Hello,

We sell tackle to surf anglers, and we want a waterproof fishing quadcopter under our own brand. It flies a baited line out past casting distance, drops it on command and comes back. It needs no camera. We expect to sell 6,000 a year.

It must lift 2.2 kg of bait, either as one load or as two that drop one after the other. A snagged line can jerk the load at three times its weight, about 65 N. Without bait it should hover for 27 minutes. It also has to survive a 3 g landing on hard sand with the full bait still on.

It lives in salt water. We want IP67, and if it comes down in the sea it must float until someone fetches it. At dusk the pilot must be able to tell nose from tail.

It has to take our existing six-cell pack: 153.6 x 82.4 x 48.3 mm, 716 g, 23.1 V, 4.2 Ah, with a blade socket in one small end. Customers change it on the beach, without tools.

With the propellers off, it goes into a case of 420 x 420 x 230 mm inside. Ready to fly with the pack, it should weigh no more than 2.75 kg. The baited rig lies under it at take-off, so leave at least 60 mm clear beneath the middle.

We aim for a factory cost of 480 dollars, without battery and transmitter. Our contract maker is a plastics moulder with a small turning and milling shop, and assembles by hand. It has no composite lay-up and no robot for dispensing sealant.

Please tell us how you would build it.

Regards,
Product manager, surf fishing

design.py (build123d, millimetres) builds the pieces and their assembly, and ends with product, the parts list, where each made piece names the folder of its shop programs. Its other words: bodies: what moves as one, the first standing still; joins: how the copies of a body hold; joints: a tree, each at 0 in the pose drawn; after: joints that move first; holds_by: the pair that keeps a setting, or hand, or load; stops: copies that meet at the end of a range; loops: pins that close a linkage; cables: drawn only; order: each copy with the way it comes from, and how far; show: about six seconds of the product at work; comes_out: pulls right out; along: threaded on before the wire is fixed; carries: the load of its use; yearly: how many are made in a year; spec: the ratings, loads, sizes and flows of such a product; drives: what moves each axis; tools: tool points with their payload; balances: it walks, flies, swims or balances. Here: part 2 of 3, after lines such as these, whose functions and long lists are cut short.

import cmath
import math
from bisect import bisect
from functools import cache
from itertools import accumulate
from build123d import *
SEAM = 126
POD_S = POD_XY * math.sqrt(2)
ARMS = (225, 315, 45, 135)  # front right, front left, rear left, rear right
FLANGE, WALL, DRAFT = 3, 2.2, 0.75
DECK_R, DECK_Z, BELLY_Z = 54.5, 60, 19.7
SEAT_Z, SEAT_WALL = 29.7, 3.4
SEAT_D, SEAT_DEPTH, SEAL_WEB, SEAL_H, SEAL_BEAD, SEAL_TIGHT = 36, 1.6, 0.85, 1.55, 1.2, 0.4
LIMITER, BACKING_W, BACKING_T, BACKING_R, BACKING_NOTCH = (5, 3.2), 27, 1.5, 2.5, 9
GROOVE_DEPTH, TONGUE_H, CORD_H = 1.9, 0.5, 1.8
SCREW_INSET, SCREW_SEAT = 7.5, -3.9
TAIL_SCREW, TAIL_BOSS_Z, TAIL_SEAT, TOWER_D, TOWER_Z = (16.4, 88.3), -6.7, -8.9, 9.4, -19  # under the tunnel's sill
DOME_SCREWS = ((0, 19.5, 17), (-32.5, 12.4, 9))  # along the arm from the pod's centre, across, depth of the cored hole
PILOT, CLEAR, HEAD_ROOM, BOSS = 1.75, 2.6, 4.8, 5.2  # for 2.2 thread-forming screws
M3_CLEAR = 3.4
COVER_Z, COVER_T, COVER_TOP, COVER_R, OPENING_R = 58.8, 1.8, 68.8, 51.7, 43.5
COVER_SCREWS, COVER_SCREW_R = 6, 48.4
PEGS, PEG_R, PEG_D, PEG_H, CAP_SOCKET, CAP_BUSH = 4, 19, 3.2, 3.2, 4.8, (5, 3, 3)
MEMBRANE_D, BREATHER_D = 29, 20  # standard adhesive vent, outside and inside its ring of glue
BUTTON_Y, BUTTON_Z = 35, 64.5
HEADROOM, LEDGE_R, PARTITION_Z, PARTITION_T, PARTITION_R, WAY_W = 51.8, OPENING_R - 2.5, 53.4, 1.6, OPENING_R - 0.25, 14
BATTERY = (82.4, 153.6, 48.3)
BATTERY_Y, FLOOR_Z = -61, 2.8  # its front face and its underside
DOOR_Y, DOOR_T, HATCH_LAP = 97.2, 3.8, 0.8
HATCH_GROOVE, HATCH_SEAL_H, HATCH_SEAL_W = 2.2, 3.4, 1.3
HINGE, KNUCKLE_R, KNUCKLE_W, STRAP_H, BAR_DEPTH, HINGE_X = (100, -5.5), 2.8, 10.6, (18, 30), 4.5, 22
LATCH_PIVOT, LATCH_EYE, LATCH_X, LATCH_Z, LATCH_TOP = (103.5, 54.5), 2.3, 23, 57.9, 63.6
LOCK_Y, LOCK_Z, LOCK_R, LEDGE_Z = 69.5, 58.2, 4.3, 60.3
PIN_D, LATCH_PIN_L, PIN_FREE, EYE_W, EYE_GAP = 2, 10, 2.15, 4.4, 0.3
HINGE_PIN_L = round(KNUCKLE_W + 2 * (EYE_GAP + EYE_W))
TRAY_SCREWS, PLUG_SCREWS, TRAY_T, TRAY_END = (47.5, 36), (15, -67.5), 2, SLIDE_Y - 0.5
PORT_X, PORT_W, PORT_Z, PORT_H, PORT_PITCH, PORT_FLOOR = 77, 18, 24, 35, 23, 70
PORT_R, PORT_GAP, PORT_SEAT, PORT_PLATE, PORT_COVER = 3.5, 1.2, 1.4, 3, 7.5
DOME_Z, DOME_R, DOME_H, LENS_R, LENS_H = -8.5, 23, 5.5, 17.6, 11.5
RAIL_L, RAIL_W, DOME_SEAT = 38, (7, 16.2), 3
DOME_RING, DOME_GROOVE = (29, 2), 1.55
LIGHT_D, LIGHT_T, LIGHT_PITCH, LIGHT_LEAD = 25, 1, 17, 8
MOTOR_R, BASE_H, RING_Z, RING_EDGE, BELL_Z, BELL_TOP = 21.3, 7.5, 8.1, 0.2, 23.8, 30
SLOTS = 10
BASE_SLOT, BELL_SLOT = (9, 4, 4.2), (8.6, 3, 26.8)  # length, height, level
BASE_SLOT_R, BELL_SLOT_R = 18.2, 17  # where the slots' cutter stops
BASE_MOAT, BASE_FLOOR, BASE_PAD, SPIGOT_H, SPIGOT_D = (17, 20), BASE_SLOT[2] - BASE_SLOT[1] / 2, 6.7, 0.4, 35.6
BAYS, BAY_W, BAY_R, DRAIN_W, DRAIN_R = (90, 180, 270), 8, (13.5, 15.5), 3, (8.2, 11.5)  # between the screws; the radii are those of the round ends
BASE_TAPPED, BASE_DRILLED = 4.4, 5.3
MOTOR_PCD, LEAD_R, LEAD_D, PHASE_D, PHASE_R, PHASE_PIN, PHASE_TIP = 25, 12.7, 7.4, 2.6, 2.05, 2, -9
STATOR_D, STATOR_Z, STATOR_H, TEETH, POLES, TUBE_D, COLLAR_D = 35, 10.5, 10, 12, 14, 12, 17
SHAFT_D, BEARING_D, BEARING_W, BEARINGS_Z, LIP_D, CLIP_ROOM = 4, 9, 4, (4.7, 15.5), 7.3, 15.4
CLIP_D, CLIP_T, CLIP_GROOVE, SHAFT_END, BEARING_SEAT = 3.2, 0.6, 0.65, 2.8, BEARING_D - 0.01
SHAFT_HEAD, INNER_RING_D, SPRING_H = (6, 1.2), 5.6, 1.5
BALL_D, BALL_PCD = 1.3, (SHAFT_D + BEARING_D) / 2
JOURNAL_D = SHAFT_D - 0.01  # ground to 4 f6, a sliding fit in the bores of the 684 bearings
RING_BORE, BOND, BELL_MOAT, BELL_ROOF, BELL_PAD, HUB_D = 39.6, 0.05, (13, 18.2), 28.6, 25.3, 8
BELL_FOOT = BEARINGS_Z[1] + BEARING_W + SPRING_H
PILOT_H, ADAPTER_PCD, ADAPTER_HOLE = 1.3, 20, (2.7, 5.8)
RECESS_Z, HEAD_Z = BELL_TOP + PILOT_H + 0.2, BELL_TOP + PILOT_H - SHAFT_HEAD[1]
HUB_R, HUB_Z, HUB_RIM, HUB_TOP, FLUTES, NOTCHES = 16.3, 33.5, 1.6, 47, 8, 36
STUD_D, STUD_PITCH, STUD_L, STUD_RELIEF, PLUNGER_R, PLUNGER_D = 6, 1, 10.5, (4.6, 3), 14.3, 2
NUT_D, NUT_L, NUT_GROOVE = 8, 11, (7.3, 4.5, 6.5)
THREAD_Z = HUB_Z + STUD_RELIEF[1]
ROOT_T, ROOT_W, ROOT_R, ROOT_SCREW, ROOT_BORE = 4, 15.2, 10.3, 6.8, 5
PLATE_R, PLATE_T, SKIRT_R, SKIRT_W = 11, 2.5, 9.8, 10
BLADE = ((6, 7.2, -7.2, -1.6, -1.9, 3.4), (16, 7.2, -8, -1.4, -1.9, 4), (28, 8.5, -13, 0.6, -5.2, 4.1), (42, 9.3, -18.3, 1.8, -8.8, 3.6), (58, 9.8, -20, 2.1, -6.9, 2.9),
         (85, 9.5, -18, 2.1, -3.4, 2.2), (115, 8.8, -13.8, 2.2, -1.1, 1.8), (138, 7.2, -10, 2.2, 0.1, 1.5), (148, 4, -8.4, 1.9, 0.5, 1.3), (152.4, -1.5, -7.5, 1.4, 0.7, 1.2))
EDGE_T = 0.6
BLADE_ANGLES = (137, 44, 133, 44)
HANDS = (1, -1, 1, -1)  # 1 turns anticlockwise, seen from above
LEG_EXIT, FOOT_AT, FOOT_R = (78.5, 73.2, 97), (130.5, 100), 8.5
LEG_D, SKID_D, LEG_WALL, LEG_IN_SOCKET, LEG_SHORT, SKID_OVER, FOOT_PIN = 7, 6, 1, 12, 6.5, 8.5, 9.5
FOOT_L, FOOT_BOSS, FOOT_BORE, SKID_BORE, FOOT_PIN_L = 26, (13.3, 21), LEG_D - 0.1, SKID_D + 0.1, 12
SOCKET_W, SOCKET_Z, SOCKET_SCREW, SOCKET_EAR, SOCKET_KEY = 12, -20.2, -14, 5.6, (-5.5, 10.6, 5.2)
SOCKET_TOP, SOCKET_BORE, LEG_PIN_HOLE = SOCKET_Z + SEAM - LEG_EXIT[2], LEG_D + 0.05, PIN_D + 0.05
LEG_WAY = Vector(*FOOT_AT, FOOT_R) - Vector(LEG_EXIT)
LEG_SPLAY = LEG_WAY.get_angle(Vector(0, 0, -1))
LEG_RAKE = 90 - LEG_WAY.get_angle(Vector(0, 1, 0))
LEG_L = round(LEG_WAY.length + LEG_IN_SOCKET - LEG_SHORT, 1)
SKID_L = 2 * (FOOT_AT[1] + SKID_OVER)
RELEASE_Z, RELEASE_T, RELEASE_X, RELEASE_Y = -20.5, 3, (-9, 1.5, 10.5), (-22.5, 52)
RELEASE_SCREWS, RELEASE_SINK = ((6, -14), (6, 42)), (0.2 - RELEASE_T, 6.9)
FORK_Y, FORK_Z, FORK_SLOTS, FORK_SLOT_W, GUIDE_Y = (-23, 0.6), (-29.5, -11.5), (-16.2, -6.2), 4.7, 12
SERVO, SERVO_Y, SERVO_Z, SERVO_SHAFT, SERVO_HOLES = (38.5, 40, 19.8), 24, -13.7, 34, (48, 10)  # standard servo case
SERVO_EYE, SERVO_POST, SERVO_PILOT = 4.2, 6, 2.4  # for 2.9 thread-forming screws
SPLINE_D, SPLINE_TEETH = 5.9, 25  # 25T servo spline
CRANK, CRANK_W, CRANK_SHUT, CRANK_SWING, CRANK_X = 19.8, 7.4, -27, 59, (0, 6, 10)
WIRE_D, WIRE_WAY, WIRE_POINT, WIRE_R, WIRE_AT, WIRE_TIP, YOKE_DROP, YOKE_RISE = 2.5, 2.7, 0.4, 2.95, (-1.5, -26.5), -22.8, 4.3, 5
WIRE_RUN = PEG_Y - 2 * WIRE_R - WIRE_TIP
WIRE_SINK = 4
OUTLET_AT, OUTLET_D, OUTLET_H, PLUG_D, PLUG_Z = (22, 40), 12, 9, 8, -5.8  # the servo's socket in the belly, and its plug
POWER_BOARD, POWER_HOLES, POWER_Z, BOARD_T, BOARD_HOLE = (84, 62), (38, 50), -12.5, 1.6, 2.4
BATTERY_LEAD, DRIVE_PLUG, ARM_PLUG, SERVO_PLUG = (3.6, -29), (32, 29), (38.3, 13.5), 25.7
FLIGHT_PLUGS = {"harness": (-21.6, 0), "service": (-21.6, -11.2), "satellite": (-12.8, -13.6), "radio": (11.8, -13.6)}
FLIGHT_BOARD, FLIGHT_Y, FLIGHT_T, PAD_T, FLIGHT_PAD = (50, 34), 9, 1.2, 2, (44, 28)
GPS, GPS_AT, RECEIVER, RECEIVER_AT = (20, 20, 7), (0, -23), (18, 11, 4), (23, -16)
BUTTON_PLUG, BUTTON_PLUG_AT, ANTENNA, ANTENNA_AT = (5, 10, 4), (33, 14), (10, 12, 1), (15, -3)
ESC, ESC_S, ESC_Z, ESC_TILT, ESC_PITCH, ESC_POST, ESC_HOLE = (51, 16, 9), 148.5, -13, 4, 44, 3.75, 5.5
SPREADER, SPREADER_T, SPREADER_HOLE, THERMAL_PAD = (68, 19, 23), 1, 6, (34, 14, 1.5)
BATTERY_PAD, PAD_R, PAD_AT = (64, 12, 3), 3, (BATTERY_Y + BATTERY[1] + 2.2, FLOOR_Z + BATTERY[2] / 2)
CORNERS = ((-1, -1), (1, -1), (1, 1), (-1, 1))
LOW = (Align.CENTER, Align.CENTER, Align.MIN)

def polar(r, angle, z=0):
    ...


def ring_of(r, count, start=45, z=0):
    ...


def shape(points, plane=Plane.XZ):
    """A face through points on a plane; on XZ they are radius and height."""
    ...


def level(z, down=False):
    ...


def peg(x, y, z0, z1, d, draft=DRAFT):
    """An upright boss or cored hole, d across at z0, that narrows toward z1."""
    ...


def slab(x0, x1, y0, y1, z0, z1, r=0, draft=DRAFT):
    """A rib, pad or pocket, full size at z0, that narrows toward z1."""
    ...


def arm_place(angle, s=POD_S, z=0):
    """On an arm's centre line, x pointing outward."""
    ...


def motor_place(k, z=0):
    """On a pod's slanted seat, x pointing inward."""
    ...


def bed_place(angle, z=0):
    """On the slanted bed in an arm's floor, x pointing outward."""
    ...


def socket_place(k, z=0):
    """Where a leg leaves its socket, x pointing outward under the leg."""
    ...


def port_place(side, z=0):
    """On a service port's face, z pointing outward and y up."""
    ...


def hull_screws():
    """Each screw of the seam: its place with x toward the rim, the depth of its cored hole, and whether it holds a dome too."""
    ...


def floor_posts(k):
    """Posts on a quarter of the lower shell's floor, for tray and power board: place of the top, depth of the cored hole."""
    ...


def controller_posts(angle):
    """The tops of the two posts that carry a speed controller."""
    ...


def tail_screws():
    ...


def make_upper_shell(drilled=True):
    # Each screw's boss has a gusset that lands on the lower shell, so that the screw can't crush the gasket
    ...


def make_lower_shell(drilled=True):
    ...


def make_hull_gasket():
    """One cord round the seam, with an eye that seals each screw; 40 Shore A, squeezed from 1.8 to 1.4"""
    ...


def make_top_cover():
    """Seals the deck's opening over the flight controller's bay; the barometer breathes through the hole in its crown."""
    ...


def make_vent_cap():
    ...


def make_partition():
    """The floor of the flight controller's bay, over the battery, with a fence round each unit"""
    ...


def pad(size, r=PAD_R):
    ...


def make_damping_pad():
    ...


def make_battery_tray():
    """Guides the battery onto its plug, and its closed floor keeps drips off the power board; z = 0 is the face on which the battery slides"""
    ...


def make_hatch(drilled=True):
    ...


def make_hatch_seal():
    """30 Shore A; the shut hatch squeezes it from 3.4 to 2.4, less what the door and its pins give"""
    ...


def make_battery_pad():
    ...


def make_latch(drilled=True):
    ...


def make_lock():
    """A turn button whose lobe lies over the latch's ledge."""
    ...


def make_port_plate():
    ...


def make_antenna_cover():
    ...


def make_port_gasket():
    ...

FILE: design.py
# ---------------------------------------------------------------- lights
@cache
def make_light_dome():
    """z = 0 lies against the lower shell; the two rails point along the arm, to -x."""
    screws, crown, sag = [(s, way * w) for s, w, _ in DOME_SCREWS for way in (1, -1)], LENS_R - 3.6, 1.2
    with BuildPart() as hollows:
        with BuildSketch():
            Circle(DOME_R - 1.6)
            Circle(18, mode=Mode.SUBTRACT)
            with Locations(*screws[:2]):
                Circle(4.2, mode=Mode.SUBTRACT)
            with PolarLocations(20, 8, 22.5):
                Rectangle(6, 1.1, mode=Mode.SUBTRACT)
            with Locations((-26, (RAIL_W[0] + RAIL_W[1]) / 2), (-26, -(RAIL_W[0] + RAIL_W[1]) / 2)):
                RectangleRounded(5.5, 5.4, 1)
        extrude(amount=-2.9)
    with BuildPart() as part:
        with BuildSketch(Plane.XZ):
            with BuildLine():
                Polyline((0, 0), (DOME_R, 0), (DOME_R - 0.3, -2.6), (DOME_R - 2.6, -DOME_H + 0.4), (LENS_R, -DOME_H - 0.2), (crown, sag - LENS_H))
                RadiusArc((crown, sag - LENS_H), (0, -LENS_H), (crown ** 2 + sag ** 2) / (2 * sag))
                Line((0, -LENS_H), (0, 0))
            make_face()
        revolve(axis=Axis.Z)
        add([slab(-RAIL_L, -8, *sorted((way * RAIL_W[0], way * RAIL_W[1])), 0, -DOME_H + 0.6, 1.5, 2) for way in (1, -1)])
        revolve(shape([(0, 0), (13.2, 0), (13, -DOME_H - 1), (12, -LENS_H + 3), (0, -LENS_H + 2)]), Axis.Z, mode=Mode.SUBTRACT)
        add(sleeve(DOME_RING[0] + 4.7, DOME_RING[0] - 0.5, -DOME_GROOVE, 0), mode=Mode.SUBTRACT)  # groove for a 29 x 2 O-ring
        add(hollows.part, mode=Mode.SUBTRACT)
        with Locations(*screws):
            Hole(CLEAR / 2)
            add(peg(0, 0, -DOME_SEAT, -LENS_H, HEAD_ROOM, -1), mode=Mode.SUBTRACT)
        add([slab(-HEAD_ROOM / 2 + 0.2, HEAD_ROOM / 2 - 0.2, *sorted((way * DOME_SCREWS[0][1], way * 30)), -DOME_SEAT, -LENS_H, draft=-1) for way in (1, -1)], mode=Mode.SUBTRACT)
    return part.solid()


@cache
def make_light_board():
    with BuildPart() as part:
        Cylinder(LIGHT_D / 2, LIGHT_T, align=LOW)
        with GridLocations(0, LIGHT_PITCH, 1, 2):
            Hole(BOARD_HOLE / 2)
    return part.solid()


# ---------------------------------------------------------------- motors
def drain_slots(slot, r):
    length, height, z = slot
    with BuildPart() as part:
        with BuildSketch(Plane.YZ.offset(r)), Locations((0, z)):
            SlotOverall(length, height)
        extrude(amount=MOTOR_R + 1 - r)
    return [part.solid().rotate(Axis.Z, k * 360 / SLOTS) for k in range(SLOTS)]


def base_outlines():
    """Radius and height: the stator's tube from its top down, the rim from the spigot up, and the lower and upper bearing's seat, each from its mouth in."""
    top, tube, seat, (low, high) = STATOR_Z + STATOR_H, TUBE_D / 2 - 0.02, BEARING_SEAT / 2, BEARINGS_Z
    return ([(tube - 0.4, top), (tube, top - 0.4), (tube, STATOR_Z), (COLLAR_D / 2, STATOR_Z), (COLLAR_D / 2, BASE_H), (MOTOR_R, BASE_H)],
            [(SPIGOT_D / 2, -SPIGOT_H), (SPIGOT_D / 2, 0), (MOTOR_R - 0.7, 0), (MOTOR_R, BASE_H - 2)],
            [(CLIP_ROOM / 2, -SPIGOT_H), (CLIP_ROOM / 2, low), (seat + 0.3, low), (seat, low + 0.3), (seat, low + BEARING_W), (LIP_D / 2, low + BEARING_W)],
            [(seat + 0.3, top), (seat, top - 0.3), (seat, high), (LIP_D / 2, high)])


@cache
def make_motor_base():
    tube, rim, lower_seat, upper_seat = base_outlines()
    with BuildPart() as part:
        revolve(shape([*tube, *rim[::-1], *lower_seat, *upper_seat[::-1]]), Axis.Z)
        revolve(shape([(COLLAR_D / 2, BASE_H), (COLLAR_D / 2, BASE_PAD), (BASE_MOAT[0], BASE_PAD), (BASE_MOAT[0], BASE_FLOOR), (BASE_MOAT[1], BASE_FLOOR), (BASE_MOAT[1], BASE_H)]), Axis.Z, mode=Mode.SUBTRACT)
        # Open bays between the screws; from each a slit drains and rinses the room under the lower bearing, and keys the stator
        with BuildSketch(level(BASE_FLOOR)), Locations(*(Rot(0, 0, angle) for angle in BAYS)):
            for width, (inner, outer) in ((BAY_W, BAY_R), (DRAIN_W, DRAIN_R)):
                with Locations(((inner + outer) / 2, 0)):
                    SlotCenterToCenter(outer - inner, width)
        extrude(amount=STATOR_Z - BASE_FLOOR, mode=Mode.SUBTRACT)
        # Four M3 on a 25 circle; blind, so that no water follows the threads into the hull
        with Locations(level(-SPIGOT_H, down=True)), PolarLocations(MOTOR_PCD / 2, 4, 45):
            Hole(1.5, BASE_TAPPED)
            Hole(1.25, BASE_DRILLED)
        with Locations((LEAD_R, 0)):
            Hole(LEAD_D / 2)
        add(drain_slots(BASE_SLOT, BASE_SLOT_R), mode=Mode.SUBTRACT)
    return part.solid()


def bell_outlines():
    """Radius and height, from the top down: the crown with the adapter's pilot, the spigot for the ring, whose end stops the magnets, and the bore with the seat for the shaft's head."""
    top, pilot, spigot, bore, seat = BELL_TOP + PILOT_H, HUB_D / 2 - 0.03, RING_BORE / 2 - BOND, SHAFT_D / 2, SHAFT_HEAD[0] / 2 + 0.1
    return ([(pilot - 0.4, top), (pilot, top - 0.4), (pilot, BELL_TOP), (MOTOR_R - 3, BELL_TOP), (MOTOR_R - 2, BELL_TOP - 0.8), (MOTOR_R - 0.1, BELL_Z)],
            [(spigot, BELL_Z), (spigot, BELL_FOOT + 0.3), (spigot - 0.3, BELL_FOOT), (HUB_D / 2, BELL_FOOT)],
            [(seat, top), (seat, HEAD_Z), (bore + 0.3, HEAD_Z), (bore, HEAD_Z - 0.3), (bore, BELL_FOOT)])


@cache
def make_motor_bell():
    crown, spigot, bore = bell_outlines()
    with BuildPart() as part:
        revolve(shape([*crown, *spigot, *bore[::-1]]), Axis.Z)
        revolve(shape([(HUB_D / 2, BELL_FOOT), (HUB_D / 2, BELL_PAD), (BELL_MOAT[0], BELL_PAD), (BELL_MOAT[0], BELL_ROOF), (BELL_MOAT[1], BELL_ROOF), (BELL_MOAT[1], BELL_FOOT)]), Axis.Z, mode=Mode.SUBTRACT)
        with PolarLocations(ADAPTER_PCD / 2, 4, 45):
            Hole(1.25)  # M2.5
        add(drain_slots(BELL_SLOT, BELL_SLOT_R), mode=Mode.SUBTRACT)
    return part.solid()


def sleeve(outer, bore, z0, z1, edge=0):
    with BuildPart() as part:
        with BuildSketch(level(z0)):
            Circle(outer / 2)
            Circle(bore / 2, mode=Mode.SUBTRACT)
        extrude(amount=z1 - z0)
        if edge:
            chamfer(part.edges().filter_by(GeomType.CIRCLE), edge)
    return part.solid()


@cache
def make_rotor_ring():
    """Coated all over; the epoxy that bonds it to bell and magnets fills both seats, so that no sea water stands in them."""
    return sleeve(2 * MOTOR_R, RING_BORE, RING_Z, BELL_Z, RING_EDGE)


def shaft_profile():
    """Radius and height from the clip's end up; the journal slides through both bearings, and the upper part is pressed into the bell until the head seats"""
    r, tight, head, groove, top = JOURNAL_D / 2, SHAFT_D / 2 + 0.015, SHAFT_HEAD[0] / 2, BEARINGS_Z[0] - CLIP_GROOVE, BELL_TOP + PILOT_H
    return [(r - 0.3, SHAFT_END), (r, SHAFT_END + 0.3), (r, groove), (CLIP_D / 2, groove), (CLIP_D / 2, BEARINGS_Z[0]), (r, BEARINGS_Z[0]), (r, BELL_FOOT), (tight, BELL_FOOT + 0.2),
            (tight, HEAD_Z), (head, HEAD_Z), (head, top - 0.3), (head - 0.3, top)]


@cache
def make_motor_shaft():
    with BuildPart() as part:
        revolve(shape([(0, SHAFT_END), *shaft_profile(), (0, BELL_TOP + PILOT_H)]), Axis.Z)
    return part.solid()


def phase_spots():
    return [Vector(LEAD_R, 0) + polar(PHASE_R, 180 + 120 * i) for i in range(3)]


@cache
def make_motor_seal():
    """A closed disc with a bead round its rim and round each screw, squeezed from 1.55 to 1.2.
    One tight plug fills the base's middle up to the drains' level, and the phases' pins are pushed through the other"""
    rim = SEAT_D / 2 - 0.4
    with BuildPart() as part:
        Cylinder(rim, SEAL_WEB, align=LOW)
        with BuildSketch():
            Circle(rim)
            Circle(rim - SEAL_BEAD - 0.2, mode=Mode.SUBTRACT)
            with PolarLocations(MOTOR_PCD / 2, 4, 45):
                Circle(LIMITER[0] / 2 + 0.3 + SEAL_BEAD)
        extrude(amount=SEAL_H)
        add([peg(0, 0, 0, SEAT_DEPTH + BASE_FLOOR, CLIP_ROOM + SEAL_TIGHT, 0.5), peg(LEAD_R, 0, 0, SEAT_DEPTH + BASE_PAD + 0.5, LEAD_D + SEAL_TIGHT, 0.5)])
        chamfer([e for e in part.edges().filter_by(GeomType.CIRCLE) if e.center().Z > SEAL_H + 1], 0.4)
        with PolarLocations(MOTOR_PCD / 2, 4, 45):
            Hole(LIMITER[0] / 2)
        with Locations(*phase_spots()):
            Hole(PHASE_PIN / 2 - 0.15)
    return part.solid()


def backing_outline():
    """A square with a notch for the phases."""
    half, notch, root = BACKING_W / 2, BACKING_NOTCH / 2, LEAD_R - BACKING_NOTCH / 2
    return [(-half, -half), (half, -half), (half, -notch), (root, -notch), (root, notch), (half, notch), (half, half), (-half, half)]


@cache
def make_backing_plate():
    """Under a motor's seat. The screws clamp it to the motor's base through four limiters, so that the shell bears only the seal and the thrust"""
    with BuildPart() as part:
        with BuildSketch() as plan:
            Polygon(*backing_outline(), align=None)
            fillet(plan.vertices(), BACKING_R)
        extrude(amount=BACKING_T)
        with PolarLocations(MOTOR_PCD / 2, 4, 45):
            Hole(M3_CLEAR / 2)
    return part.solid()


@cache
def make_stator():
    with BuildPart() as part:
        with BuildSketch(level(STATOR_Z)):
            Circle(STATOR_D / 2)
            Circle(STATOR_D / 2 - 1.2, mode=Mode.SUBTRACT)
            with PolarLocations(STATOR_D / 2, TEETH, 180 / TEETH):
                Rectangle(4, 2, mode=Mode.SUBTRACT)
            Circle(8.6)
            with PolarLocations(12.4, TEETH):
                Rectangle(8.6, 2.6)
            Circle(TUBE_D / 2, mode=Mode.SUBTRACT)
        extrude(amount=STATOR_H)
        # Three lugs of its insulator enter the base's slits
        with BuildSketch(level(STATOR_Z)):
            with Locations(*(polar(DRAIN_R[0], angle) for angle in BAYS)):
                Circle(DRAIN_W / 2 - 0.1)
            Circle(COLLAR_D / 2, mode=Mode.INTERSECT)
        extrude(amount=-1.5)
    return part.solid()


@cache
def make_winding():
    """Twelve coils, the ring of their connections, and three stiff pins for the phases, which the resin covers down into the seal."""
    with BuildPart() as coil:
        with BuildSketch(Plane.YZ.offset(9.3)), Locations((0, STATOR_Z + STATOR_H / 2)):
            RectangleRounded(4.6, STATOR_H + 3, 1.5)
        with BuildSketch(Plane.YZ.offset(15.6)), Locations((0, STATOR_Z + STATOR_H / 2)):
            RectangleRounded(7.2, STATOR_H + 4.6, 2.5)
        loft()
        with Locations((12, 0, STATOR_Z)):
            Box(12, 2.6, STATOR_H, align=LOW, mode=Mode.SUBTRACT)
    with BuildPart() as part:
        with PolarLocations(0, TEETH):
            add(coil.part)
        add(sleeve(2 * LEAD_R + 4, 2 * LEAD_R - 5, STATOR_Z - 2.6, STATOR_Z - 1))
        with Locations(*phase_spots()):
            add(turned([(0, PHASE_TIP), (0.4, PHASE_TIP), (PHASE_PIN / 2, PHASE_TIP + 1), (PHASE_PIN / 2, STATOR_Z - 2), (0, STATOR_Z - 2)]))
    return part.solid()


@cache
def make_magnet_ring():
    with BuildPart() as part:
        with BuildSketch(level(BELL_FOOT)):
            Circle(RING_BORE / 2 - BOND)
            Circle(STATOR_D / 2 + 0.3, mode=Mode.SUBTRACT)
            with PolarLocations(STATOR_D / 2 + 0.8, POLES):
                Rectangle(2, 1.4, mode=Mode.SUBTRACT)
        extrude(amount=-STATOR_H - 1)
    return part.solid()


# ---------------------------------------------------------------- propellers
def adapter_outside():
    """Radius and height from the stud's tip down."""
    r, top = STUD_D / 2, HUB_Z + STUD_L
    return [(r - 0.7, top), (r, top - 0.7), (r, HUB_Z), (HUB_R - 0.3, HUB_Z), (HUB_R, HUB_Z - 0.3), (HUB_R, BELL_TOP)]


@cache
def make_adapter():
    """The stud is M6, right-handed or left-handed, so that the drive tightens the hub; the wrench's last clicks put 1.5 N m on it, five times the motor's peak."""
    with BuildPart() as part:
        revolve(shape([(0, HUB_Z + STUD_L), *adapter_outside(), (HUB_D / 2, BELL_TOP), (HUB_D / 2, RECESS_Z), (0, RECESS_Z)]), Axis.Z)
        add(sleeve(STUD_D + 1, STUD_RELIEF[0], HUB_Z, THREAD_Z), mode=Mode.SUBTRACT)
        with Locations(level(HUB_Z)):
            with PolarLocations(ADAPTER_PCD / 2, 4, 45):
                CounterSinkHole(ADAPTER_HOLE[0] / 2, ADAPTER_HOLE[1] / 2, counter_sink_angle=90)
            with Locations((PLUNGER_R, 0)):
                Hole(PLUNGER_D / 2)
    return part.solid()


@cache
def make_hub_nut():
    """Knurled and grooved for the hub's grip, and tapped M6 as its adapter; its face at z = 0 takes the tightening"""
    with BuildPart() as part:
        add(sleeve(NUT_D, STUD_D, 0, NUT_L))
        add(sleeve(NUT_D + 1, *NUT_GROOVE), mode=Mode.SUBTRACT)
    return part.solid()


@cache
def make_hub():
    """The fluted knob, moulded over its nut; z = 0 lies on the adapter, whose ball clicks into the notches in the rim."""
    height = HUB_TOP - HUB_Z
    with BuildPart() as cores:
        with BuildSketch():
            Circle(HUB_R - 3.8)
            Circle(NUT_D / 2 + 2.2, mode=Mode.SUBTRACT)
            SlotCenterToCenter(2 * ROOT_SCREW, 5.8, mode=Mode.SUBTRACT)
            Rectangle(2 * HUB_R, 1.6, mode=Mode.SUBTRACT)
        extrude(amount=height - 2.2, taper=1)
    with BuildPart() as part:
        add(peg(0, 0, 0, height, 2 * HUB_R - 1.8, 1))
        with PolarLocations(0, FLUTES, 180 / FLUTES):
            add(slab(HUB_R - 2.6, HUB_R - 0.1, -1.7, 1.7, 0, height, 0.7, 1))
        chamfer(part.faces().sort_by(Axis.Z)[-1].edges(), 0.3)
        Cylinder(HUB_R, HUB_RIM, align=LOW)
        add(peg(0, 0, height, height + 2.5, ROOT_BORE - 0.1, 0))
        add([cores.part, make_hub_nut(), peg(0, 0, 0, NUT_L, STUD_D, 0)], mode=Mode.SUBTRACT)
        with PolarLocations(HUB_R - 0.9, NOTCHES, 90):
            Box(4, 1.4, 0.7, align=LOW, mode=Mode.SUBTRACT)
        with Locations(level(height)), GridLocations(2 * ROOT_SCREW, 0, 2, 1):
            Hole(1.5, 6)
    return part.solid()


@cache
def make_hub_plate():
    """Clamps the blade's root; the two skirts under its brim hold the root's flats."""
    with BuildPart() as part:
        add([peg(0, 0, 0, PLATE_T, 2 * PLATE_R), peg(0, 0, 0, 0.3 - ROOT_T, 2 * SKIRT_R)])
        fillet(part.edges().sort_by(Axis.Z)[-1], 1)
        add(slab(-15, 15, -ROOT_W / 2 - 0.15, ROOT_W / 2 + 0.15, 0, -ROOT_T, draft=-1), mode=Mode.SUBTRACT)
        add([slab(*sorted((way * SKIRT_W / 2, way * 15)), -15, 15, 0, -ROOT_T, draft=-1) for way in (1, -1)], mode=Mode.SUBTRACT)
        with Locations(level(PLATE_T)), GridLocations(2 * ROOT_SCREW, 0, 2, 1):
            CounterSinkHole(1.15, 2.3, counter_sink_angle=90)
    return part.solid()


def blade_section(row, hand):
    """A flat-bottomed aerofoil with a small land at each edge."""
    r, lead, trail, z_lead, z_trail, thick = row

    def at(share, rise):
        return Vector(r, hand * (lead + (trail - lead) * share), z_lead + (z_trail - z_lead) * share + rise)
    back = [at(share, EDGE_T + (thick - EDGE_T) * full) for share, full in ((0, 0), (0.1, 0.62), (0.33, 1), (0.66, 0.72), (1, 0))]
    return Wire([Edge.make_spline(back, parameters=[0, 0.12, 0.34, 0.66, 1]), *Wire.make_polygon([back[-1], at(1, 0), at(0, 0), back[0]], close=False).edges()])


@cache
def blade(hand):
    return Solid.make_loft([blade_section(row, hand) for row in BLADE])


@cache
def propeller(hand):
    """z = 0 is the middle of the root."""
    with BuildPart() as part:
        with BuildSketch():
            Circle(ROOT_R)
            Rectangle(3 * ROOT_R, ROOT_W, mode=Mode.INTERSECT)
        extrude(amount=ROOT_T / 2, both=True)
        with PolarLocations(0, 2):
            add(blade(hand))
        Hole(ROOT_BORE / 2)
        with GridLocations(2 * ROOT_SCREW, 0, 2, 1):
            Hole(1.15)
    return part.solid()


def make_propeller_ccw():
    return propeller(1)


def make_propeller_cw():
    return propeller(-1)


# ---------------------------------------------------------------- landing gear
def socket_axis():
    """In a socket: from where the leg leaves it, up along the leg."""
    return Plane((0, 0, 0), (0, 1, 0), Vector(-math.sin(math.radians(LEG_SPLAY)), 0, math.cos(math.radians(LEG_SPLAY))))


def socket_bore(length=LEG_IN_SOCKET):
    """From its floor out; it widens toward the mouth, where the glue goes in."""
    return socket_axis().location * peg(0, 0, LEG_IN_SOCKET, LEG_IN_SOCKET - length, SOCKET_BORE, -0.55)


@cache
def make_leg_socket(drilled=True):
    key_x, key_d, key_h = SOCKET_KEY
    with BuildPart() as part:
        add(slab(-12, 6, -SOCKET_W / 2, SOCKET_W / 2, SOCKET_TOP, -6, 5.5, 1))
        split(bisect_by=socket_axis())
        split(bisect_by=Plane(polar(SOCKET_W / 2, 180 + LEG_SPLAY).rotate(Axis.X, 90), z_dir=polar(1, LEG_SPLAY).rotate(Axis.X, 90)))
        add(slab(SOCKET_SCREW - 3.6, -6, -3.6, 3.6, SOCKET_TOP, SOCKET_TOP - SOCKET_EAR, 3.5, 1))
        add(peg(key_x, 0, SOCKET_TOP, SOCKET_TOP + key_h, key_d))
        chamfer(part.edges().sort_by(Axis.Z)[-1], 0.5)
        add(socket_bore(), mode=Mode.SUBTRACT)
        if drilled:
            add(peg(SOCKET_SCREW, 0, SOCKET_TOP, -5, M3_CLEAR, 0), mode=Mode.SUBTRACT)
    return part.solid()


def foot_axis():
    """In a foot: from its centre up along the leg. The skid leaves along +x."""
    return Plane((0, 0, 0), (0, 1, 0), Vector(math.sin(math.radians(LEG_RAKE)), 0, math.cos(math.radians(LEG_RAKE))))


def skid_bore(length=FOOT_L):
    """The skid is bonded in."""
    return Solid.make_cylinder(SKID_BORE / 2, length, Plane.YZ.offset(-SKID_OVER))


@cache
def make_foot(drilled=True):
    with BuildPart() as boss:
        add(Solid.make_cylinder(FOOT_BOSS[0] / 2, FOOT_BOSS[1], foot_axis()))
        fillet(boss.edges().filter_by(GeomType.CIRCLE).sort_by(Axis.Z)[-1], 1)
    with BuildPart() as part:
        with BuildSketch() as barrel:
            with BuildLine():
                ThreePointArc((-FOOT_L / 2, -6.3), (0, -FOOT_R), (FOOT_L / 2, -6.3))
                Polyline((FOOT_L / 2, -6.3), (FOOT_L / 2, 0), (-FOOT_L / 2, 0), (-FOOT_L / 2, -6.3))
            make_face()
            fillet(barrel.vertices().group_by(Axis.Y)[0], 1.8)
        revolve(axis=Axis.X)
        add(boss.part)
        add(skid_bore(), mode=Mode.SUBTRACT)
        if drilled:
            with Locations(foot_axis().offset(FOOT_BOSS[1])):
                Hole(FOOT_BORE / 2, FOOT_BOSS[1] - LEG_SHORT)
            with Locations(Plane(foot_axis().z_dir * FOOT_PIN, z_dir=(0, 1, 0))):
                Hole(PIN_D / 2)
    return part.solid()

@cache
def make_leg():
    """From the foot's end up."""
    with BuildPart() as part:
        add(sleeve(LEG_D, LEG_D - 2 * LEG_WALL, 0, LEG_L))
        with Locations(Plane.YZ), Locations((0, FOOT_PIN - LEG_SHORT)):
            Hole(LEG_PIN_HOLE / 2)
    return part.solid()


@cache
def make_skid():
    return sleeve(SKID_D, SKID_D - 2 * LEG_WALL, -SKID_L / 2, SKID_L / 2)


def foot_place(k):
    a, b = CORNERS[k]
    return Plane((a * FOOT_AT[0], b * FOOT_AT[1], FOOT_R), (0, -b, 0), Vector(-a * LEG_WAY.X, 0, -LEG_WAY.Z)).location


# ---------------------------------------------------------------- bait release
def servo_screws():
    return [(SERVO_Y + a * SERVO_HOLES[0] / 2, SERVO_Z + b * SERVO_HOLES[1] / 2) for a, b in CORNERS]


def plate_underside():
    """The underside of the release's plate rises by one degree, for draft."""
    return Plane((RELEASE_X[0], 0, -RELEASE_T), (0, 1, 0), (-math.tan(math.radians(1)), 0, 1))


@cache
def make_release_frame(drilled=True):
    """The pin shuts both slots of the fork, and opens one after the other. The fork carries the bait."""
    x0, x1, x2 = RELEASE_X
    face, servo_low = Plane.YZ.offset(x0), SERVO_Z - SERVO[2] / 2 - 0.3
    with BuildPart() as part:
        with BuildSketch() as plate:
            with Locations((x0, RELEASE_Y[0])):
                Rectangle(x2 - x0, RELEASE_Y[1] - RELEASE_Y[0], align=Align.MIN)
            fillet(plate.vertices().sort_by_distance((x0, RELEASE_Y[1]))[1:], 3)
        extrude(amount=-RELEASE_T)
        split(bisect_by=plate_underside())
        with BuildSketch(face) as fork:
            Polygon((FORK_Y[0], FORK_Z[0]), (GUIDE_Y, FORK_Z[0]), (GUIDE_Y, servo_low), (FORK_Y[1], servo_low), (FORK_Y[1], FORK_Z[1]), (FORK_Y[0], FORK_Z[1]), align=None)
            fillet(fork.vertices().group_by(Axis.Y)[-1], 3)
            with Locations(*((y, FORK_Z[0]) for y in FORK_SLOTS)):
                SlotOverall(2 * (FORK_Z[1] - FORK_Z[0] - 2.6), FORK_SLOT_W, rotation=90, mode=Mode.SUBTRACT)
        extrude(amount=x1 - x0, taper=0.55)
        with BuildSketch(face), Locations((FORK_SLOTS[0] - 1, (FORK_Z[1] - RELEASE_T) / 2)):
            Rectangle(4.4, -FORK_Z[1] - RELEASE_T + 2)
        extrude(amount=x1 - x0 - 1, taper=0.55)
        with BuildSketch(face):
            with Locations((SERVO_Y, -RELEASE_T / 2)), GridLocations(SERVO_HOLES[0], 0, 2, 1):
                Rectangle(7.4, SERVO_HOLES[1] / 2 + 3.3 - SERVO_Z - RELEASE_T / 2, align=(Align.CENTER, Align.MAX))
        extrude(amount=SERVO_POST, taper=0.55)
        add([Plane((x0, y, z), z_dir=(1, 0, 0)).location * peg(0, 0, 0, x1 - x0, SERVO_PILOT, -0.55) for y, z in servo_screws()], mode=Mode.SUBTRACT)
        if drilled:
            with Locations(Plane((WIRE_AT[0], FORK_Y[0], WIRE_AT[1]), z_dir=(0, -1, 0))):
                CounterSinkHole(WIRE_WAY / 2, WIRE_SINK / 2, counter_sink_angle=90)
            with Locations(*(Plane((x, y, RELEASE_SINK[0]), z_dir=(0, 0, -1)) for x, y in RELEASE_SCREWS)):
                CounterSinkHole(M3_CLEAR / 2, RELEASE_SINK[1] / 2, RELEASE_T, 90)
    return part.solid()


def spline_plan(d):
    return [tuple(polar(d / 2 - 0.3 * (i % 2), i * 180 / SPLINE_TEETH))[:2] for i in range(2 * SPLINE_TEETH)]


@cache
def make_release_arm():
    """z is the servo's shaft, from the face of the finger; the arm points to -y."""
    x0, x1, x2 = CRANK_X
    with BuildPart() as part:
        with BuildSketch(level(x1)), Locations((0, -CRANK / 2)):
            SlotCenterToCenter(CRANK, CRANK_W, rotation=90)
        extrude(amount=x2 - x1, taper=1)
        add([peg(0, 0, x1, x2, 9.4, 1), peg(0, 0, x1, x1 - 1.5, 9.4, 0), peg(0, -CRANK, x1, x0, CRANK_W, 1)])
        extrude(shape(spline_plan(SPLINE_D + 0.04), level(x1 - 1.5)), 3.5, (0, 0, 1), mode=Mode.SUBTRACT)
        Hole(1.6)
        add(peg(0, -CRANK, x0, x2 - 2.5, 3, 0), mode=Mode.SUBTRACT)
    return part.solid()


@cache
def make_release_pin():
    """From the tip along +y; the hairpin at its end is the slot in which the arm's peg runs."""
    near, far, low = WIRE_RUN + WIRE_R, WIRE_RUN + 3 * WIRE_R, -WIRE_R - YOKE_DROP
    with BuildPart() as part:
        with BuildLine(Plane.YZ) as path:
            Line((0, 0), (WIRE_RUN, 0))
            RadiusArc((WIRE_RUN, 0), (near, -WIRE_R), WIRE_R)
            Line((near, -WIRE_R), (near, low))
            ThreePointArc((near, low), (near + WIRE_R, low - WIRE_R), (far, low))
            Line((far, low), (far, low + YOKE_RISE))
        with BuildSketch(Plane.XZ):
            Circle(WIRE_D / 2)
        sweep(path=path.wire())
        chamfer(part.faces().filter_by(GeomType.PLANE).edges(), WIRE_POINT)
    return part.solid()


@cache
def make_servo():
    """z is the shaft, in the arm's measure; the case points to -x."""
    top, middle = RELEASE_X[1], SERVO_Y - SERVO_SHAFT
    with BuildPart() as part:
        with BuildSketch(level(top)), Locations((middle, 0)):
            RectangleRounded(SERVO[1], SERVO[2], 1.5)
        extrude(amount=-SERVO[0])
        with BuildSketch(level(RELEASE_X[0])), Locations((middle, 0)):
            RectangleRounded(SERVO_HOLES[0] + 6.5, SERVO[2] - 1, 1.5)
            with GridLocations(*SERVO_HOLES, 2, 2):
                Circle(SERVO_EYE / 2, mode=Mode.SUBTRACT)
        extrude(amount=-2.5)
        with BuildSketch(level(top - SERVO[0] + 5), level(top - SERVO[0] + 13)), Locations((middle, 0)):  # the case's two seams
            Rectangle(SERVO[1] + 2, SERVO[2] + 2)
            RectangleRounded(SERVO[1] - 0.8, SERVO[2] - 0.8, 1.2, mode=Mode.SUBTRACT)
        extrude(amount=0.6, mode=Mode.SUBTRACT)
        with Locations(level(top - SERVO[0], down=True)), Locations((middle, 0)), GridLocations(SERVO[1] - 5.4, SERVO[2] - 5.4, 2, 2):  # the heads of its four screws
            Cone(1.8, 1.4, 1, align=LOW)
        add(peg(0, 0, top, top + 2, 13, 0))
        add(peg(0, 0, top + 2, top - 4, SPLINE_D + 0.1, 0), mode=Mode.SUBTRACT)
    return part.solid()


@cache
def make_servo_output():
    top = RELEASE_X[1]
    with BuildPart() as part:
        add(peg(0, 0, top - 4, top + 2.5, SPLINE_D, 0))
        extrude(shape(spline_plan(SPLINE_D), level(top + 2.5)), CRANK_X[1] + 2 - top - 2.5, (0, 0, 1))
        add(peg(0, 0, CRANK_X[1] + 2, CRANK_X[1] - 4, 3, 0), mode=Mode.SUBTRACT)
    return part.solid()


# ---------------------------------------------------------------- boards and bought units
@cache
def make_power_board():
    with BuildPart() as part:
        add(pad((*POWER_BOARD, BOARD_T)))
        with GridLocations(*POWER_HOLES, 2, 2):
            Hole(BOARD_HOLE / 2)
    return part.solid()


@cache
def make_flight_board():
    return pad((*FLIGHT_BOARD, FLIGHT_T))


@cache
def make_heat_spreader():
    """A black channel: its floor is pressed on the arm's wall, in the rotor's wash, and its wings give the rest to the arm's air; 0.11 W/K."""
    length, width, height = SPREADER
    with BuildPart() as part:
        with BuildSketch(Plane.YZ) as section:
            Rectangle(width, height, align=(Align.CENTER, Align.MIN))
            fillet(section.vertices().group_by(Axis.Y)[0], 2 * SPREADER_T)
            with Locations((0, SPREADER_T)):
                RectangleRounded(width - 2 * SPREADER_T, 2 * height, SPREADER_T, align=(Align.CENTER, Align.MIN), mode=Mode.SUBTRACT)
        extrude(amount=length / 2, both=True)
        with GridLocations(ESC_PITCH, 0, 2, 1):
            Hole(SPREADER_HOLE / 2)
    return part.solid()


@cache
def make_thermal_pad():
    """Insulates the controller's transistors from the spreader, and is squeezed to 1.25; filled silicone of 3 W/mK"""
    return pad(THERMAL_PAD)


@cache
def make_speed_controller():
    """z = 0 lies on the posts; the transistors are underneath."""
    with BuildPart() as part:
        add(pad((*ESC[:2], BOARD_T), 2))
        add(slab(-THERMAL_PAD[0] / 2, THERMAL_PAD[0] / 2, -THERMAL_PAD[1] / 2, THERMAL_PAD[1] / 2, -1.5, ESC[2] - ESC_POST, PAD_R, 0))
        with GridLocations(ESC_PITCH, 0, 2, 1):
            Hole(CLEAR / 2)
    return part.solid()


@cache
def make_battery():
    """y = 0 is its front face, with the socket; a finger hooks behind the bar at its rear."""
    width, length, height = BATTERY
    with BuildPart() as part:
        with BuildSketch(Plane.XZ), Locations((0, height / 2)):
            RectangleRounded(width, height, 4)
        extrude(amount=-length)
        chamfer(part.faces().sort_by(Axis.Y)[0].edges(), 1.5)
        add([slab(-9.1, 9.1, -1, 8.2, 2.4, 9.6, 0, 0), slab(-20, 20, length - 10, length + 1, height - 22, height - 9, 0, 0), slab(-20, 20, length - 10, length - 2, height - 9, height - 3, 0, 0)], mode=Mode.SUBTRACT)
    return part.solid()


@cache
def make_battery_plug():
    """y = 0 is the battery's front face."""
    y = PLUG_SCREWS[1] - BATTERY_Y
    with BuildPart() as part:
        add([slab(-11, 11, y - 4, 0, 0, 11, 1, 0), slab(-9, 9, 0, 8, 2.5, 9.5, 0, 0), slab(-PLUG_SCREWS[0] - 3.5, PLUG_SCREWS[0] + 3.5, y - 3.5, y + 3.5, 0, 2, 2, 0)])
        chamfer(part.faces().sort_by(Axis.Y)[-1].edges(), 0.8)
        with Locations((0, y)), GridLocations(2 * PLUG_SCREWS[0], 0, 2, 1):
            Hole(CLEAR / 2)
    return part.solid()


@cache
def make_satellite_module():
    with BuildPart() as part:
        add([pad((*GPS[:2], 3), 1), Pos(0, 0, 3) * pad((GPS[0] - 2, GPS[1] - 2, GPS[2] - 3), 2)])
    return part.solid()


def turned(points):
    with BuildPart() as part:
        revolve(shape(points), Axis.Z)
    return part.solid()


def panel_nut(d, flats, height):
    with BuildPart() as part:
        with BuildSketch():
            RegularPolygon(flats / 2, 6, major_radius=False)
            Circle(d / 2, mode=Mode.SUBTRACT)
        extrude(amount=height)
    return part.solid()


def o_ring(bore, cord):
    return Solid.make_torus((bore + cord) / 2, cord / 2)


def screw(d, length, head, drive):
    """head: its outline as radius and height, from the shank out and up; drive: a hexagon's flats, or 0 for a cross and a point."""
    tip = (d * 0.38, -length, d / 2, -length + d * 0.12) if drive else (d * 0.09, -length, d / 2, -length + d * 0.8)
    top = head[-1][1]
    with BuildPart() as part:
        revolve(shape([(0, -length), tip[:2], tip[2:], *head, (0, top)]), Axis.Z)
        with BuildSketch(level(top)):
            if drive:
                RegularPolygon(drive / 2, 6, major_radius=False)
            else:
                Rectangle(d, d / 4)
                Rectangle(d / 4, d)
        extrude(amount=-d * 0.4, mode=Mode.SUBTRACT)
    return part.solid()


def tapping_screw(length, d=2.2):
    return screw(d, length, [(d / 2, 0), (0.95 * d, 0), (0.95 * d, 0.48 * d), (0.63 * d, 0.83 * d)], 0)


def sunk_screw(d, length):
    return screw(d, length, [(d / 2, -0.62 * d), (1.12 * d, 0)], 0.63 * d)


def button_screw(length):
    return screw(3, length, [(1.5, 0), (2.85, 0), (2.85, 0.25), (2.6, 0.66), (1.3, 1.65)], 2)


def e_clip():
    with BuildPart() as part:
        add(sleeve(7, CLIP_D, 0, CLIP_T))
        extrude(shape([(0, 1.35), (0, -1.35), (1.5, -1.35), (4, -2), (4, 2), (1.5, 1.35)], Plane.XY), CLIP_T, (0, 0, 1), mode=Mode.SUBTRACT)
    return part.solid()


def spring_pin(length):
    """Drawn as it sits in its hole; it is 2.35 across when free."""
    r = PIN_D / 2
    with BuildPart() as part:
        revolve(shape([(r - 0.4, 0), (r - 0.2, 0), (r, 0.4), (r, length - 0.4), (r - 0.2, length), (r - 0.4, length)]), Axis.Z, 350)
    return part.solid()


def grooved_pin(length):
    """The ridges beside its grooves, which bite into the plastic, are left off"""
    r = PIN_D / 2
    return turned([(0, 0), (r - 0.2, 0), (r, 0.4), (r, length - 0.4), (r - 0.2, length), (0, length)])


def power_button():
    """z = 0 is the panel."""
    return turned([(0, -7), (4, -7), (4, 0), (5.7, 0), (5.7, 1.5), (5, 2.2), (3.3, 2.2), (3.3, 1.8), (3, 1.8), (3, 2.5), (0, 2.5)])


def belly_socket():
    """z = 0 is the belly; the plug of its lead passes through hole and nut."""
    r = OUTLET_D / 2
    return turned([(PLUG_D / 2, -1.5), (r + 1, -1.5), (r + 1, 0), (r, 0), (r, OUTLET_H), (0, OUTLET_H), (0, 5), (PLUG_D / 2, 5)])


def servo_plug():
    """Moulded on the servo's lead, which leaves along +y; its knurled ring turns the thread."""
    with BuildPart() as part:
        add(turned([(0, 4), (PLUG_D / 2, 4), (PLUG_D / 2, -1.5), (5.5, -1.5), (5.5, -3.5), (4.5, -3.5), (4.5, PLUG_Z - 1.7), (4, PLUG_Z - 2.2), (0, PLUG_Z - 2.2)]))
        add(Solid.make_cylinder(2, PLUG_D, Plane((0, 0, PLUG_Z), z_dir=(0, 1, 0))))
    return part.solid()


def bearing_outer():
    """With its seals, and its balls as one ring"""
    r = BEARING_D / 2
    with BuildPart() as part:
        add(turned([(3.7, 0), (r, 0), (r, BEARING_W), (3.7, BEARING_W), (3.7, BEARING_W - 0.3), (2.85, BEARING_W - 0.3), (2.85, 0.3), (3.7, 0.3)]))
        with Locations((0, 0, BEARING_W / 2)):
            Torus(BALL_PCD / 2, BALL_D / 2)
    return part.solid()


def bearing_inner():
    """The balls run in its deep groove, and hold it both ways along the shaft."""
    with BuildPart() as part:
        add(sleeve(INNER_RING_D, SHAFT_D, 0, BEARING_W))
        with Locations((0, 0, BEARING_W / 2)):
            Torus(BALL_PCD / 2, BALL_D / 2 + 0.05, mode=Mode.SUBTRACT)
    return part.solid()


# ---------------------------------------------------------------- places
HULL, OVER = Pos(0, 0, SEAM), Rot(180, 0, 0)
MOTORS = [motor_place(k, SEAM) for k in range(4)]
ROTORS = [MOTORS[k] * Rot(0, 0, BLADE_ANGLES[k] - ARMS[k] - 180) for k in range(4)]
DOMES = [arm_place(angle, POD_S, SEAM + DOME_Z) for angle in ARMS]
CONTROLLERS = [bed_place(angle, SEAM) for angle in ARMS]
SOCKETS = [socket_place(k, SEAM) for k in range(4)]
FEET = [foot_place(k) for k in range(4)]
PORTS = [port_place(side, SEAM) for side in (-1, 1)]
RELEASE = Pos(0, 0, SEAM + RELEASE_Z)
SERVO_AT = RELEASE * Plane((0, SERVO_SHAFT, SERVO_Z), (0, 1, 0), (1, 0, 0)).location
CRANK_AT = SERVO_AT * Rot(0, 0, CRANK_SHUT)
BAY, BOARD = PARTITION_Z + PARTITION_T, POWER_Z + BOARD_T + 2.4  # the bay's floor, and the level of the power board's plugs
SHELF = SEAM + BAY
FLOOR_TOP = SEAM - BELLY_Z + 0.95 * WALL
ROOT_Z = HUB_TOP + ROOT_T / 2
PLATE_Z = HUB_TOP + ROOT_T


def across(side, x, at):
    """Where a hinge pin starts, flush with the outer eye that stands beyond x; z points inward along the hinge."""
    return HULL * Plane((side * (x + EYE_W), *at), z_dir=(-side, 0, 0)).location


def point(place, x=0, y=0, z=0):
    return [round(v, 3) for v in (place * Pos(x, y, z)).position]


def way(place, x=0, y=0, z=1):
    return [round(v, 5) for v in (place * Pos(x, y, z)).position - place.position]


def lead(d, colour, points, first=None, last=None):
    """A cable on the frame through points; each direction follows from its neighbours."""
    points = [Vector(p) for p in points]
    steps = [(b - a).normalized() for a, b in zip(points, points[1:])]
    ways = [Vector(first or steps[0]), *(a + b for a, b in zip(steps, steps[1:])), Vector(last or steps[-1])]
    return {"d": d, "finish": f"{colour} rubber", "through": [["frame", [round(v, 2) for v in p], [round(v, 3) for v in w.normalized()]] for p, w in zip(points, ways)]}


def cores(d, colours, points, aside, first=None, last=None):
    """Wires side by side."""
    return [lead(d, colour, [Vector(p) + Vector(aside) * (k - (len(colours) - 1) / 2) * (d + 0.1) for p in points], first, last) for k, colour in enumerate(colours)]


def in_hull(points):
    return [point(HULL, *p) for p in points]


def hull_lead(d, colour, points, first=None, last=None):
    return lead(d, colour, in_hull(points), first, last)


def flight_plug(name):
    x, y = FLIGHT_PLUGS[name]
    return x, FLIGHT_Y + y, BAY + PAD_T + FLIGHT_T + 1.5


def arm_leads(k):
    """Supply and signal of one speed controller, the lead to the light, and the phases, whose sockets go onto the winding's pins with the upper shell raised."""
    (a, b), arm, motor = CORNERS[k], arm_place(ARMS[k], 0, SEAM), MOTORS[k]
    top, inner, hand = ESC_Z + ESC[2] - 3, ESC_S - THERMAL_PAD[0] / 2, a * b
    out = way(arm, 1, 0, 0)

    def at(s, w, z):
        return point(arm, s, hand * w, z)

    def plug(x, y):
        return point(HULL, a * x, b * y, BOARD)
    (x, y), (plug_x, plug_y) = DRIVE_PLUG, ARM_PLUG
    leads = [lead(2.8, colour, [plug(x + pole, y), plug(x + pole, 42), at(85, w + 2, -5), at(112, w, top), at(inner, w, top)], (0, b, 0), out) for colour, pole, w in zip(("red", "black")[::hand], (2.5, -2.5), (0, 3.5))]
    leads += cores(1, ("white", "black"), [plug(plug_x, plug_y + 1.8), plug(52, 19), at(78, -14, -5), at(112, -4, top), at(inner, -4, top)], UP, (a, 0, 0), out)
    leads += cores(0.8, ("yellow", "red", "green"), [plug(plug_x, plug_y - 1.3), plug(54, 15), at(80, -17, -3), at(112, -6.3, 4), at(165, -6.3, 4), at(195, -6.3, 4), at(POD_S - LIGHT_LEAD - 2, -1, 0.5), at(POD_S - LIGHT_LEAD, 0, DOME_Z + 2)],
                   way(arm, 0, 1, 0), (a, 0, 0), DOWN)
    for spot, colour in zip(phase_spots(), ("blue", "red", "black")):
        w = -1.7 * spot.Y
        leads.append(lead(PHASE_D, colour, [point(arm, inner + 5, w, top + 2), point(arm, inner + 16, w, 11), point(arm, 168, w, 8), point(arm, 192, w, 1), point(motor, spot.X + 3, spot.Y, -21), point(motor, spot.X, spot.Y, PHASE_TIP)], UP, way(motor)))
    return leads


def copies(name, count, first=1):
    return [f"{name}-{first + i}" for i in range(count)]


def of_rotor(name, k, count=1):
    """The copies of a piece that each motor has count of."""
    return copies(name, count, k * count + 1)


def handed(name, k):
    return f"{name} {'CCW' if HANDS[k] > 0 else 'CW'}-{k // 2 + 1}"


def put(names, come, travel):
    return {"put": [names] if isinstance(names, str) else names, "from": list(come), "travel": travel}


def rotor_copies(k):
    names = (("Motor bell", 1), ("Motor shaft", 1), ("Rotor ring", 1), ("Magnet ring", 1), ("Bearing inner ring", 2), ("Wave spring", 1), ("Shaft clip", 1), ("Adapter screw", 4), ("Ball plunger", 1), ("Hub", 1), ("Hub insert", 2), ("Hub plate", 1), ("Blade screw", 2))
    return [c for name, count in names for c in of_rotor(name, k, count)] + [handed(name, k) for name in ("Adapter", "Hub nut", "Propeller")]


def motor_steps(k):
    up, down, n = way(MOTORS[k]), way(MOTORS[k], z=-1), k + 1
    lower, upper = ([f"Bearing outer ring-{2 * k + i}", f"Bearing inner ring-{2 * k + i}"] for i in (1, 2))
    rotor = [{"put": [f"Motor bell-{n}"]}, put(f"Motor shaft-{n}", up, 35), put(f"Wave spring-{n}", down, 25), put(f"Rotor ring-{n}", down, 10), put(f"Magnet ring-{n}", down, 25),
             put(handed("Adapter", k), up, 10), put(f"Ball plunger-{n}", up, 10), put(of_rotor("Adapter screw", k, 4), up, 20)]
    return [{"group": f"rotor {n}", "steps": rotor},
            {"group": f"motor {n}", "steps": [{"put": [f"Motor base-{n}"]}, put(upper, up, 10), put(lower, down, 10), put([f"Stator-{n}", f"Winding-{n}"], up, 35),
                                               put(f"@rotor {n}", up, 30), {"put": [f"Shaft clip-{n}"], "path": [way(ROTORS[k], -4.1, 0, 0), way(MOTORS[k], z=-10)]}]}]


def pod_steps(k):
    up, down, n = way(MOTORS[k]), way(MOTORS[k], z=-1), k + 1
    return [put(f"Motor seal-{n}", up, 10), put(of_rotor("Limiter", k, 4), up, 15), put(f"@motor {n}", up, 25), put(f"Backing plate-{n}", down, 40), put(of_rotor("Motor screw", k, 4), down, 40)]


def controller_steps(k):
    up, n = way(CONTROLLERS[k]), k + 1
    return [put(f"Heat spreader-{n}", UP, 25), put(f"Thermal pad-{n}", up, 30), put(f"Speed controller-{n}", up, 30), put(copies("Controller screw", 2, 2 * k + 1), up, 30)]


def propeller_steps(k):
    up, n = way(MOTORS[k]), k + 1
    steps = [{"put": [handed("Hub nut", k)]}, put(f"Hub-{n}", up, 15), put(of_rotor("Hub insert", k, 2), up, 10), put(handed("Propeller", k), up, 15), put(f"Hub plate-{n}", up, 10), put(of_rotor("Blade screw", k, 2), up, 15)]
    return [{"group": f"propeller {n}", "steps": steps}, put(f"@propeller {n}", up, 20)]


def gear_steps(side, ks):
    steps = [{"put": [f"Skid-{side}"]}]
    for k in ks:
        along, n = way(FEET[k] * foot_axis().location), k + 1
        steps += [put(f"Foot-{n}", way(FEET[k], -1, 0, 0), 25), put(f"Leg-{n}", along, 20), put(f"Foot pin-{n}", way(FEET[k], 0, 1, 0), 16), put(f"Leg socket-{n}", along, 20)]
    return [{"group": f"gear {side}", "steps": steps}, put(f"@gear {side}", DOWN, 15), put([f"Socket screw-{k + 1}" for k in ks], DOWN, 15)]


UP, DOWN, FRONT, REAR, LEFT, RIGHT = (0, 0, 1), (0, 0, -1), (0, -1, 0), (0, 1, 0), (1, 0, 0), (-1, 0, 0)
SEAM_SCREWS = [*(place * Pos(0, 0, SCREW_SEAT) for place, _, dome in hull_screws() if not dome), *(place * Pos(0, 0, TAIL_SEAT) for place in tail_screws())]
DOME_SPOTS = [place for place, _, dome in hull_screws() if dome]

if __name__ == "__main__":
    tap_short, tap_port, tap_mid, tap_long = (tapping_screw(length) for length in (6.5, 8, 9.5, 16))
    insert_m2, insert_m3, cap_bush, servo_screw = sleeve(3, 2, -4, 0), sleeve(4, 3, -5, 0), sleeve(*CAP_BUSH[:2], 0, CAP_BUSH[2]), tapping_screw(8, 2.9)
    hinge_pin, latch_pin, foot_pin = grooved_pin(HINGE_PIN_L), grooved_pin(LATCH_PIN_L), spring_pin(FOOT_PIN_L)
    shoulder_screw = screw(2, 3.5, [(1, 0), (1.5, 0), (1.5, 3), (2.5, 3), (2.5, 4.6)], 2)
    outer_ring, inner_ring, clip, dome_ring = bearing_outer(), bearing_inner(), e_clip(), o_ring(*DOME_RING)
    wave_spring, limiter, antenna = sleeve(INNER_RING_D, SHAFT_D + 0.2, -SPRING_H, 0), sleeve(*LIMITER, -SEAT_WALL, -SPIGOT_H), pad(ANTENNA, 1.5)
    plunger = turned([(0, BELL_TOP), (PLUNGER_D / 2, BELL_TOP), (PLUNGER_D / 2, HUB_Z), (0.46, HUB_Z), (0.3, HUB_Z + 0.2), (0, HUB_Z + 0.3)])
    motor_screw, socket_screw, adapter_screw, blade_screw, cover_screw, release_screw = button_screw(8), button_screw(10), sunk_screw(2.5, 8), sunk_screw(2, 10), sunk_screw(2, 6), sunk_screw(3, 8)
    assembly = Compound(children=[
        HULL * make_lower_shell(),  # Lower shell-1
        HULL * make_upper_shell(),  # Upper shell-1
        HULL * Pos(0, 0, -GROOVE_DEPTH) * make_hull_gasket(),  # Hull gasket-1
        *[HULL * place * OVER * tap_mid for place in SEAM_SCREWS],  # Hull screw
        HULL * Pos(0, 0, PARTITION_Z) * make_partition(),  # Partition-1
        Pos(0, FLIGHT_Y, SHELF) * make_damping_pad(),  # Damping pad-1
        Pos(0, FLIGHT_Y, SHELF + PAD_T) * make_flight_board(),  # Flight board-1
        Pos(*GPS_AT, SHELF) * make_satellite_module(),  # Satellite module-1
        Pos(*RECEIVER_AT, SHELF) * pad(RECEIVER, 1),  # Receiver-1
        Pos(*BUTTON_PLUG_AT, SHELF) * pad(BUTTON_PLUG, 0.5),  # Button plug-1
        HULL * make_top_cover(),  # Top cover-1
        HULL * Pos(0, 0, COVER_Z - 0.575) * o_ring(2 * OPENING_R, 1.5),  # Cover O-ring-1
        *[HULL * place * insert_m2 for place in ring_of(COVER_SCREW_R, COVER_SCREWS, 30, COVER_Z)],  # Cover insert
        *[HULL * place * cover_screw for place in ring_of(COVER_SCREW_R, COVER_SCREWS, 30, COVER_Z + COVER_T - 0.06)],  # Cover screw
        HULL * peg(0, 0, COVER_TOP, COVER_TOP + 0.4, MEMBRANE_D, 0),  # Vent membrane-1
        HULL * Pos(0, BUTTON_Y, BUTTON_Z) * power_button(),  # Power button-1
        HULL * Pos(0, BUTTON_Y, BUTTON_Z - 3.7) * panel_nut(8, 10, 2),  # Button nut-1
        *[HULL * place * cap_bush for place in ring_of(PEG_R, PEGS, z=COVER_TOP)],  # Cap bush
        HULL * make_vent_cap(),  # Vent cap-1
        HULL * Pos(0, 0, POWER_Z) * make_power_board(),  # Power board-1
        *[HULL * Pos(0, 0, BOARD_T) * floor_posts(k)[1][0] * tap_short for k in range(4)],  # Board screw
        *[place * make_heat_spreader() for place in CONTROLLERS],  # Heat spreader
        *[place * Pos(0, 0, SPREADER_T) * make_thermal_pad() for place in CONTROLLERS],  # Thermal pad
        *[place * Pos(0, 0, ESC_POST) * make_speed_controller() for place in CONTROLLERS],  # Speed controller
        *[HULL * top * Pos(0, 0, BOARD_T) * tap_short for angle in ARMS for top in controller_posts(angle)],  # Controller screw
        HULL * Pos(0, 0, FLOOR_Z) * make_battery_tray(),  # Battery tray-1
        *[HULL * Pos(0, 0, TRAY_T) * floor_posts(k)[0][0] * tap_mid for k in range(4)],  # Tray screw
        HULL * Pos(0, BATTERY_Y, FLOOR_Z) * make_battery_plug(),  # Battery plug-1
        *[HULL * Pos(x * PLUG_SCREWS[0], PLUG_SCREWS[1], FLOOR_Z + 2) * tap_short for x in (-1, 1)],  # Plug screw
        HULL * Pos(0, BATTERY_Y, FLOOR_Z) * make_battery(),  # Battery-1
        HULL * make_hatch(),  # Hatch-1
        HULL * Pos(0, DOOR_Y + HATCH_GROOVE, 0) * make_hatch_seal(),  # Hatch seal-1
        HULL * Pos(0, *PAD_AT) * Rot(90, 0, 0) * make_battery_pad(),  # Battery pad-1
        HULL * make_latch(),  # Latch-1
        *[across(side, HINGE_X, HINGE) * hinge_pin for side in (-1, 1)],  # Hatch pin
        *[across(side, LATCH_X, LATCH_PIVOT) * latch_pin for side in (-1, 1)],  # Latch pin
        HULL * Pos(0, LOCK_Y, LOCK_Z) * make_lock(),  # Lock-1
        HULL * Pos(0, LOCK_Y, LOCK_Z) * insert_m2,  # Lock insert-1
        HULL * Pos(0, LOCK_Y, LOCK_Z + 2.6) * o_ring(3, 1),  # Lock O-ring-1
        HULL * Pos(0, LOCK_Y, LOCK_Z) * shoulder_screw,  # Lock screw-1
        *[place * make_port_gasket() for place in PORTS],  # Port gasket
        PORTS[0] * Pos(0, 0, PORT_GAP) * make_port_plate(),  # Port plate-1
        PORTS[1] * Pos(0, 0, PORT_GAP) * make_antenna_cover(),  # Antenna cover-1
        *[place * Pos(0, y * PORT_PITCH / 2, PORT_GAP + PORT_SEAT) * tap_port for place in PORTS for y in (-1, 1)],  # Port screw
        PORTS[0] * Pos(0, 0, PORT_FLOOR - PORT_X) * turned([(0, -4), (2.45, -4), (2.45, 0), (4.2, 0), (4.2, 1.5), (3, 1.5), (3, 6), (2, 6), (2, 2), (0, 2)]),  # Service socket-1
        PORTS[1] * Pos(0, 0, PORT_GAP + PORT_COVER - 2.8) * antenna,  # Antenna-1
        HULL * Pos(*ANTENNA_AT, COVER_TOP - 1.7 - ANTENNA[2]) * antenna,  # Antenna-2
        *[place * make_light_dome() for place in DOMES],  # Light dome
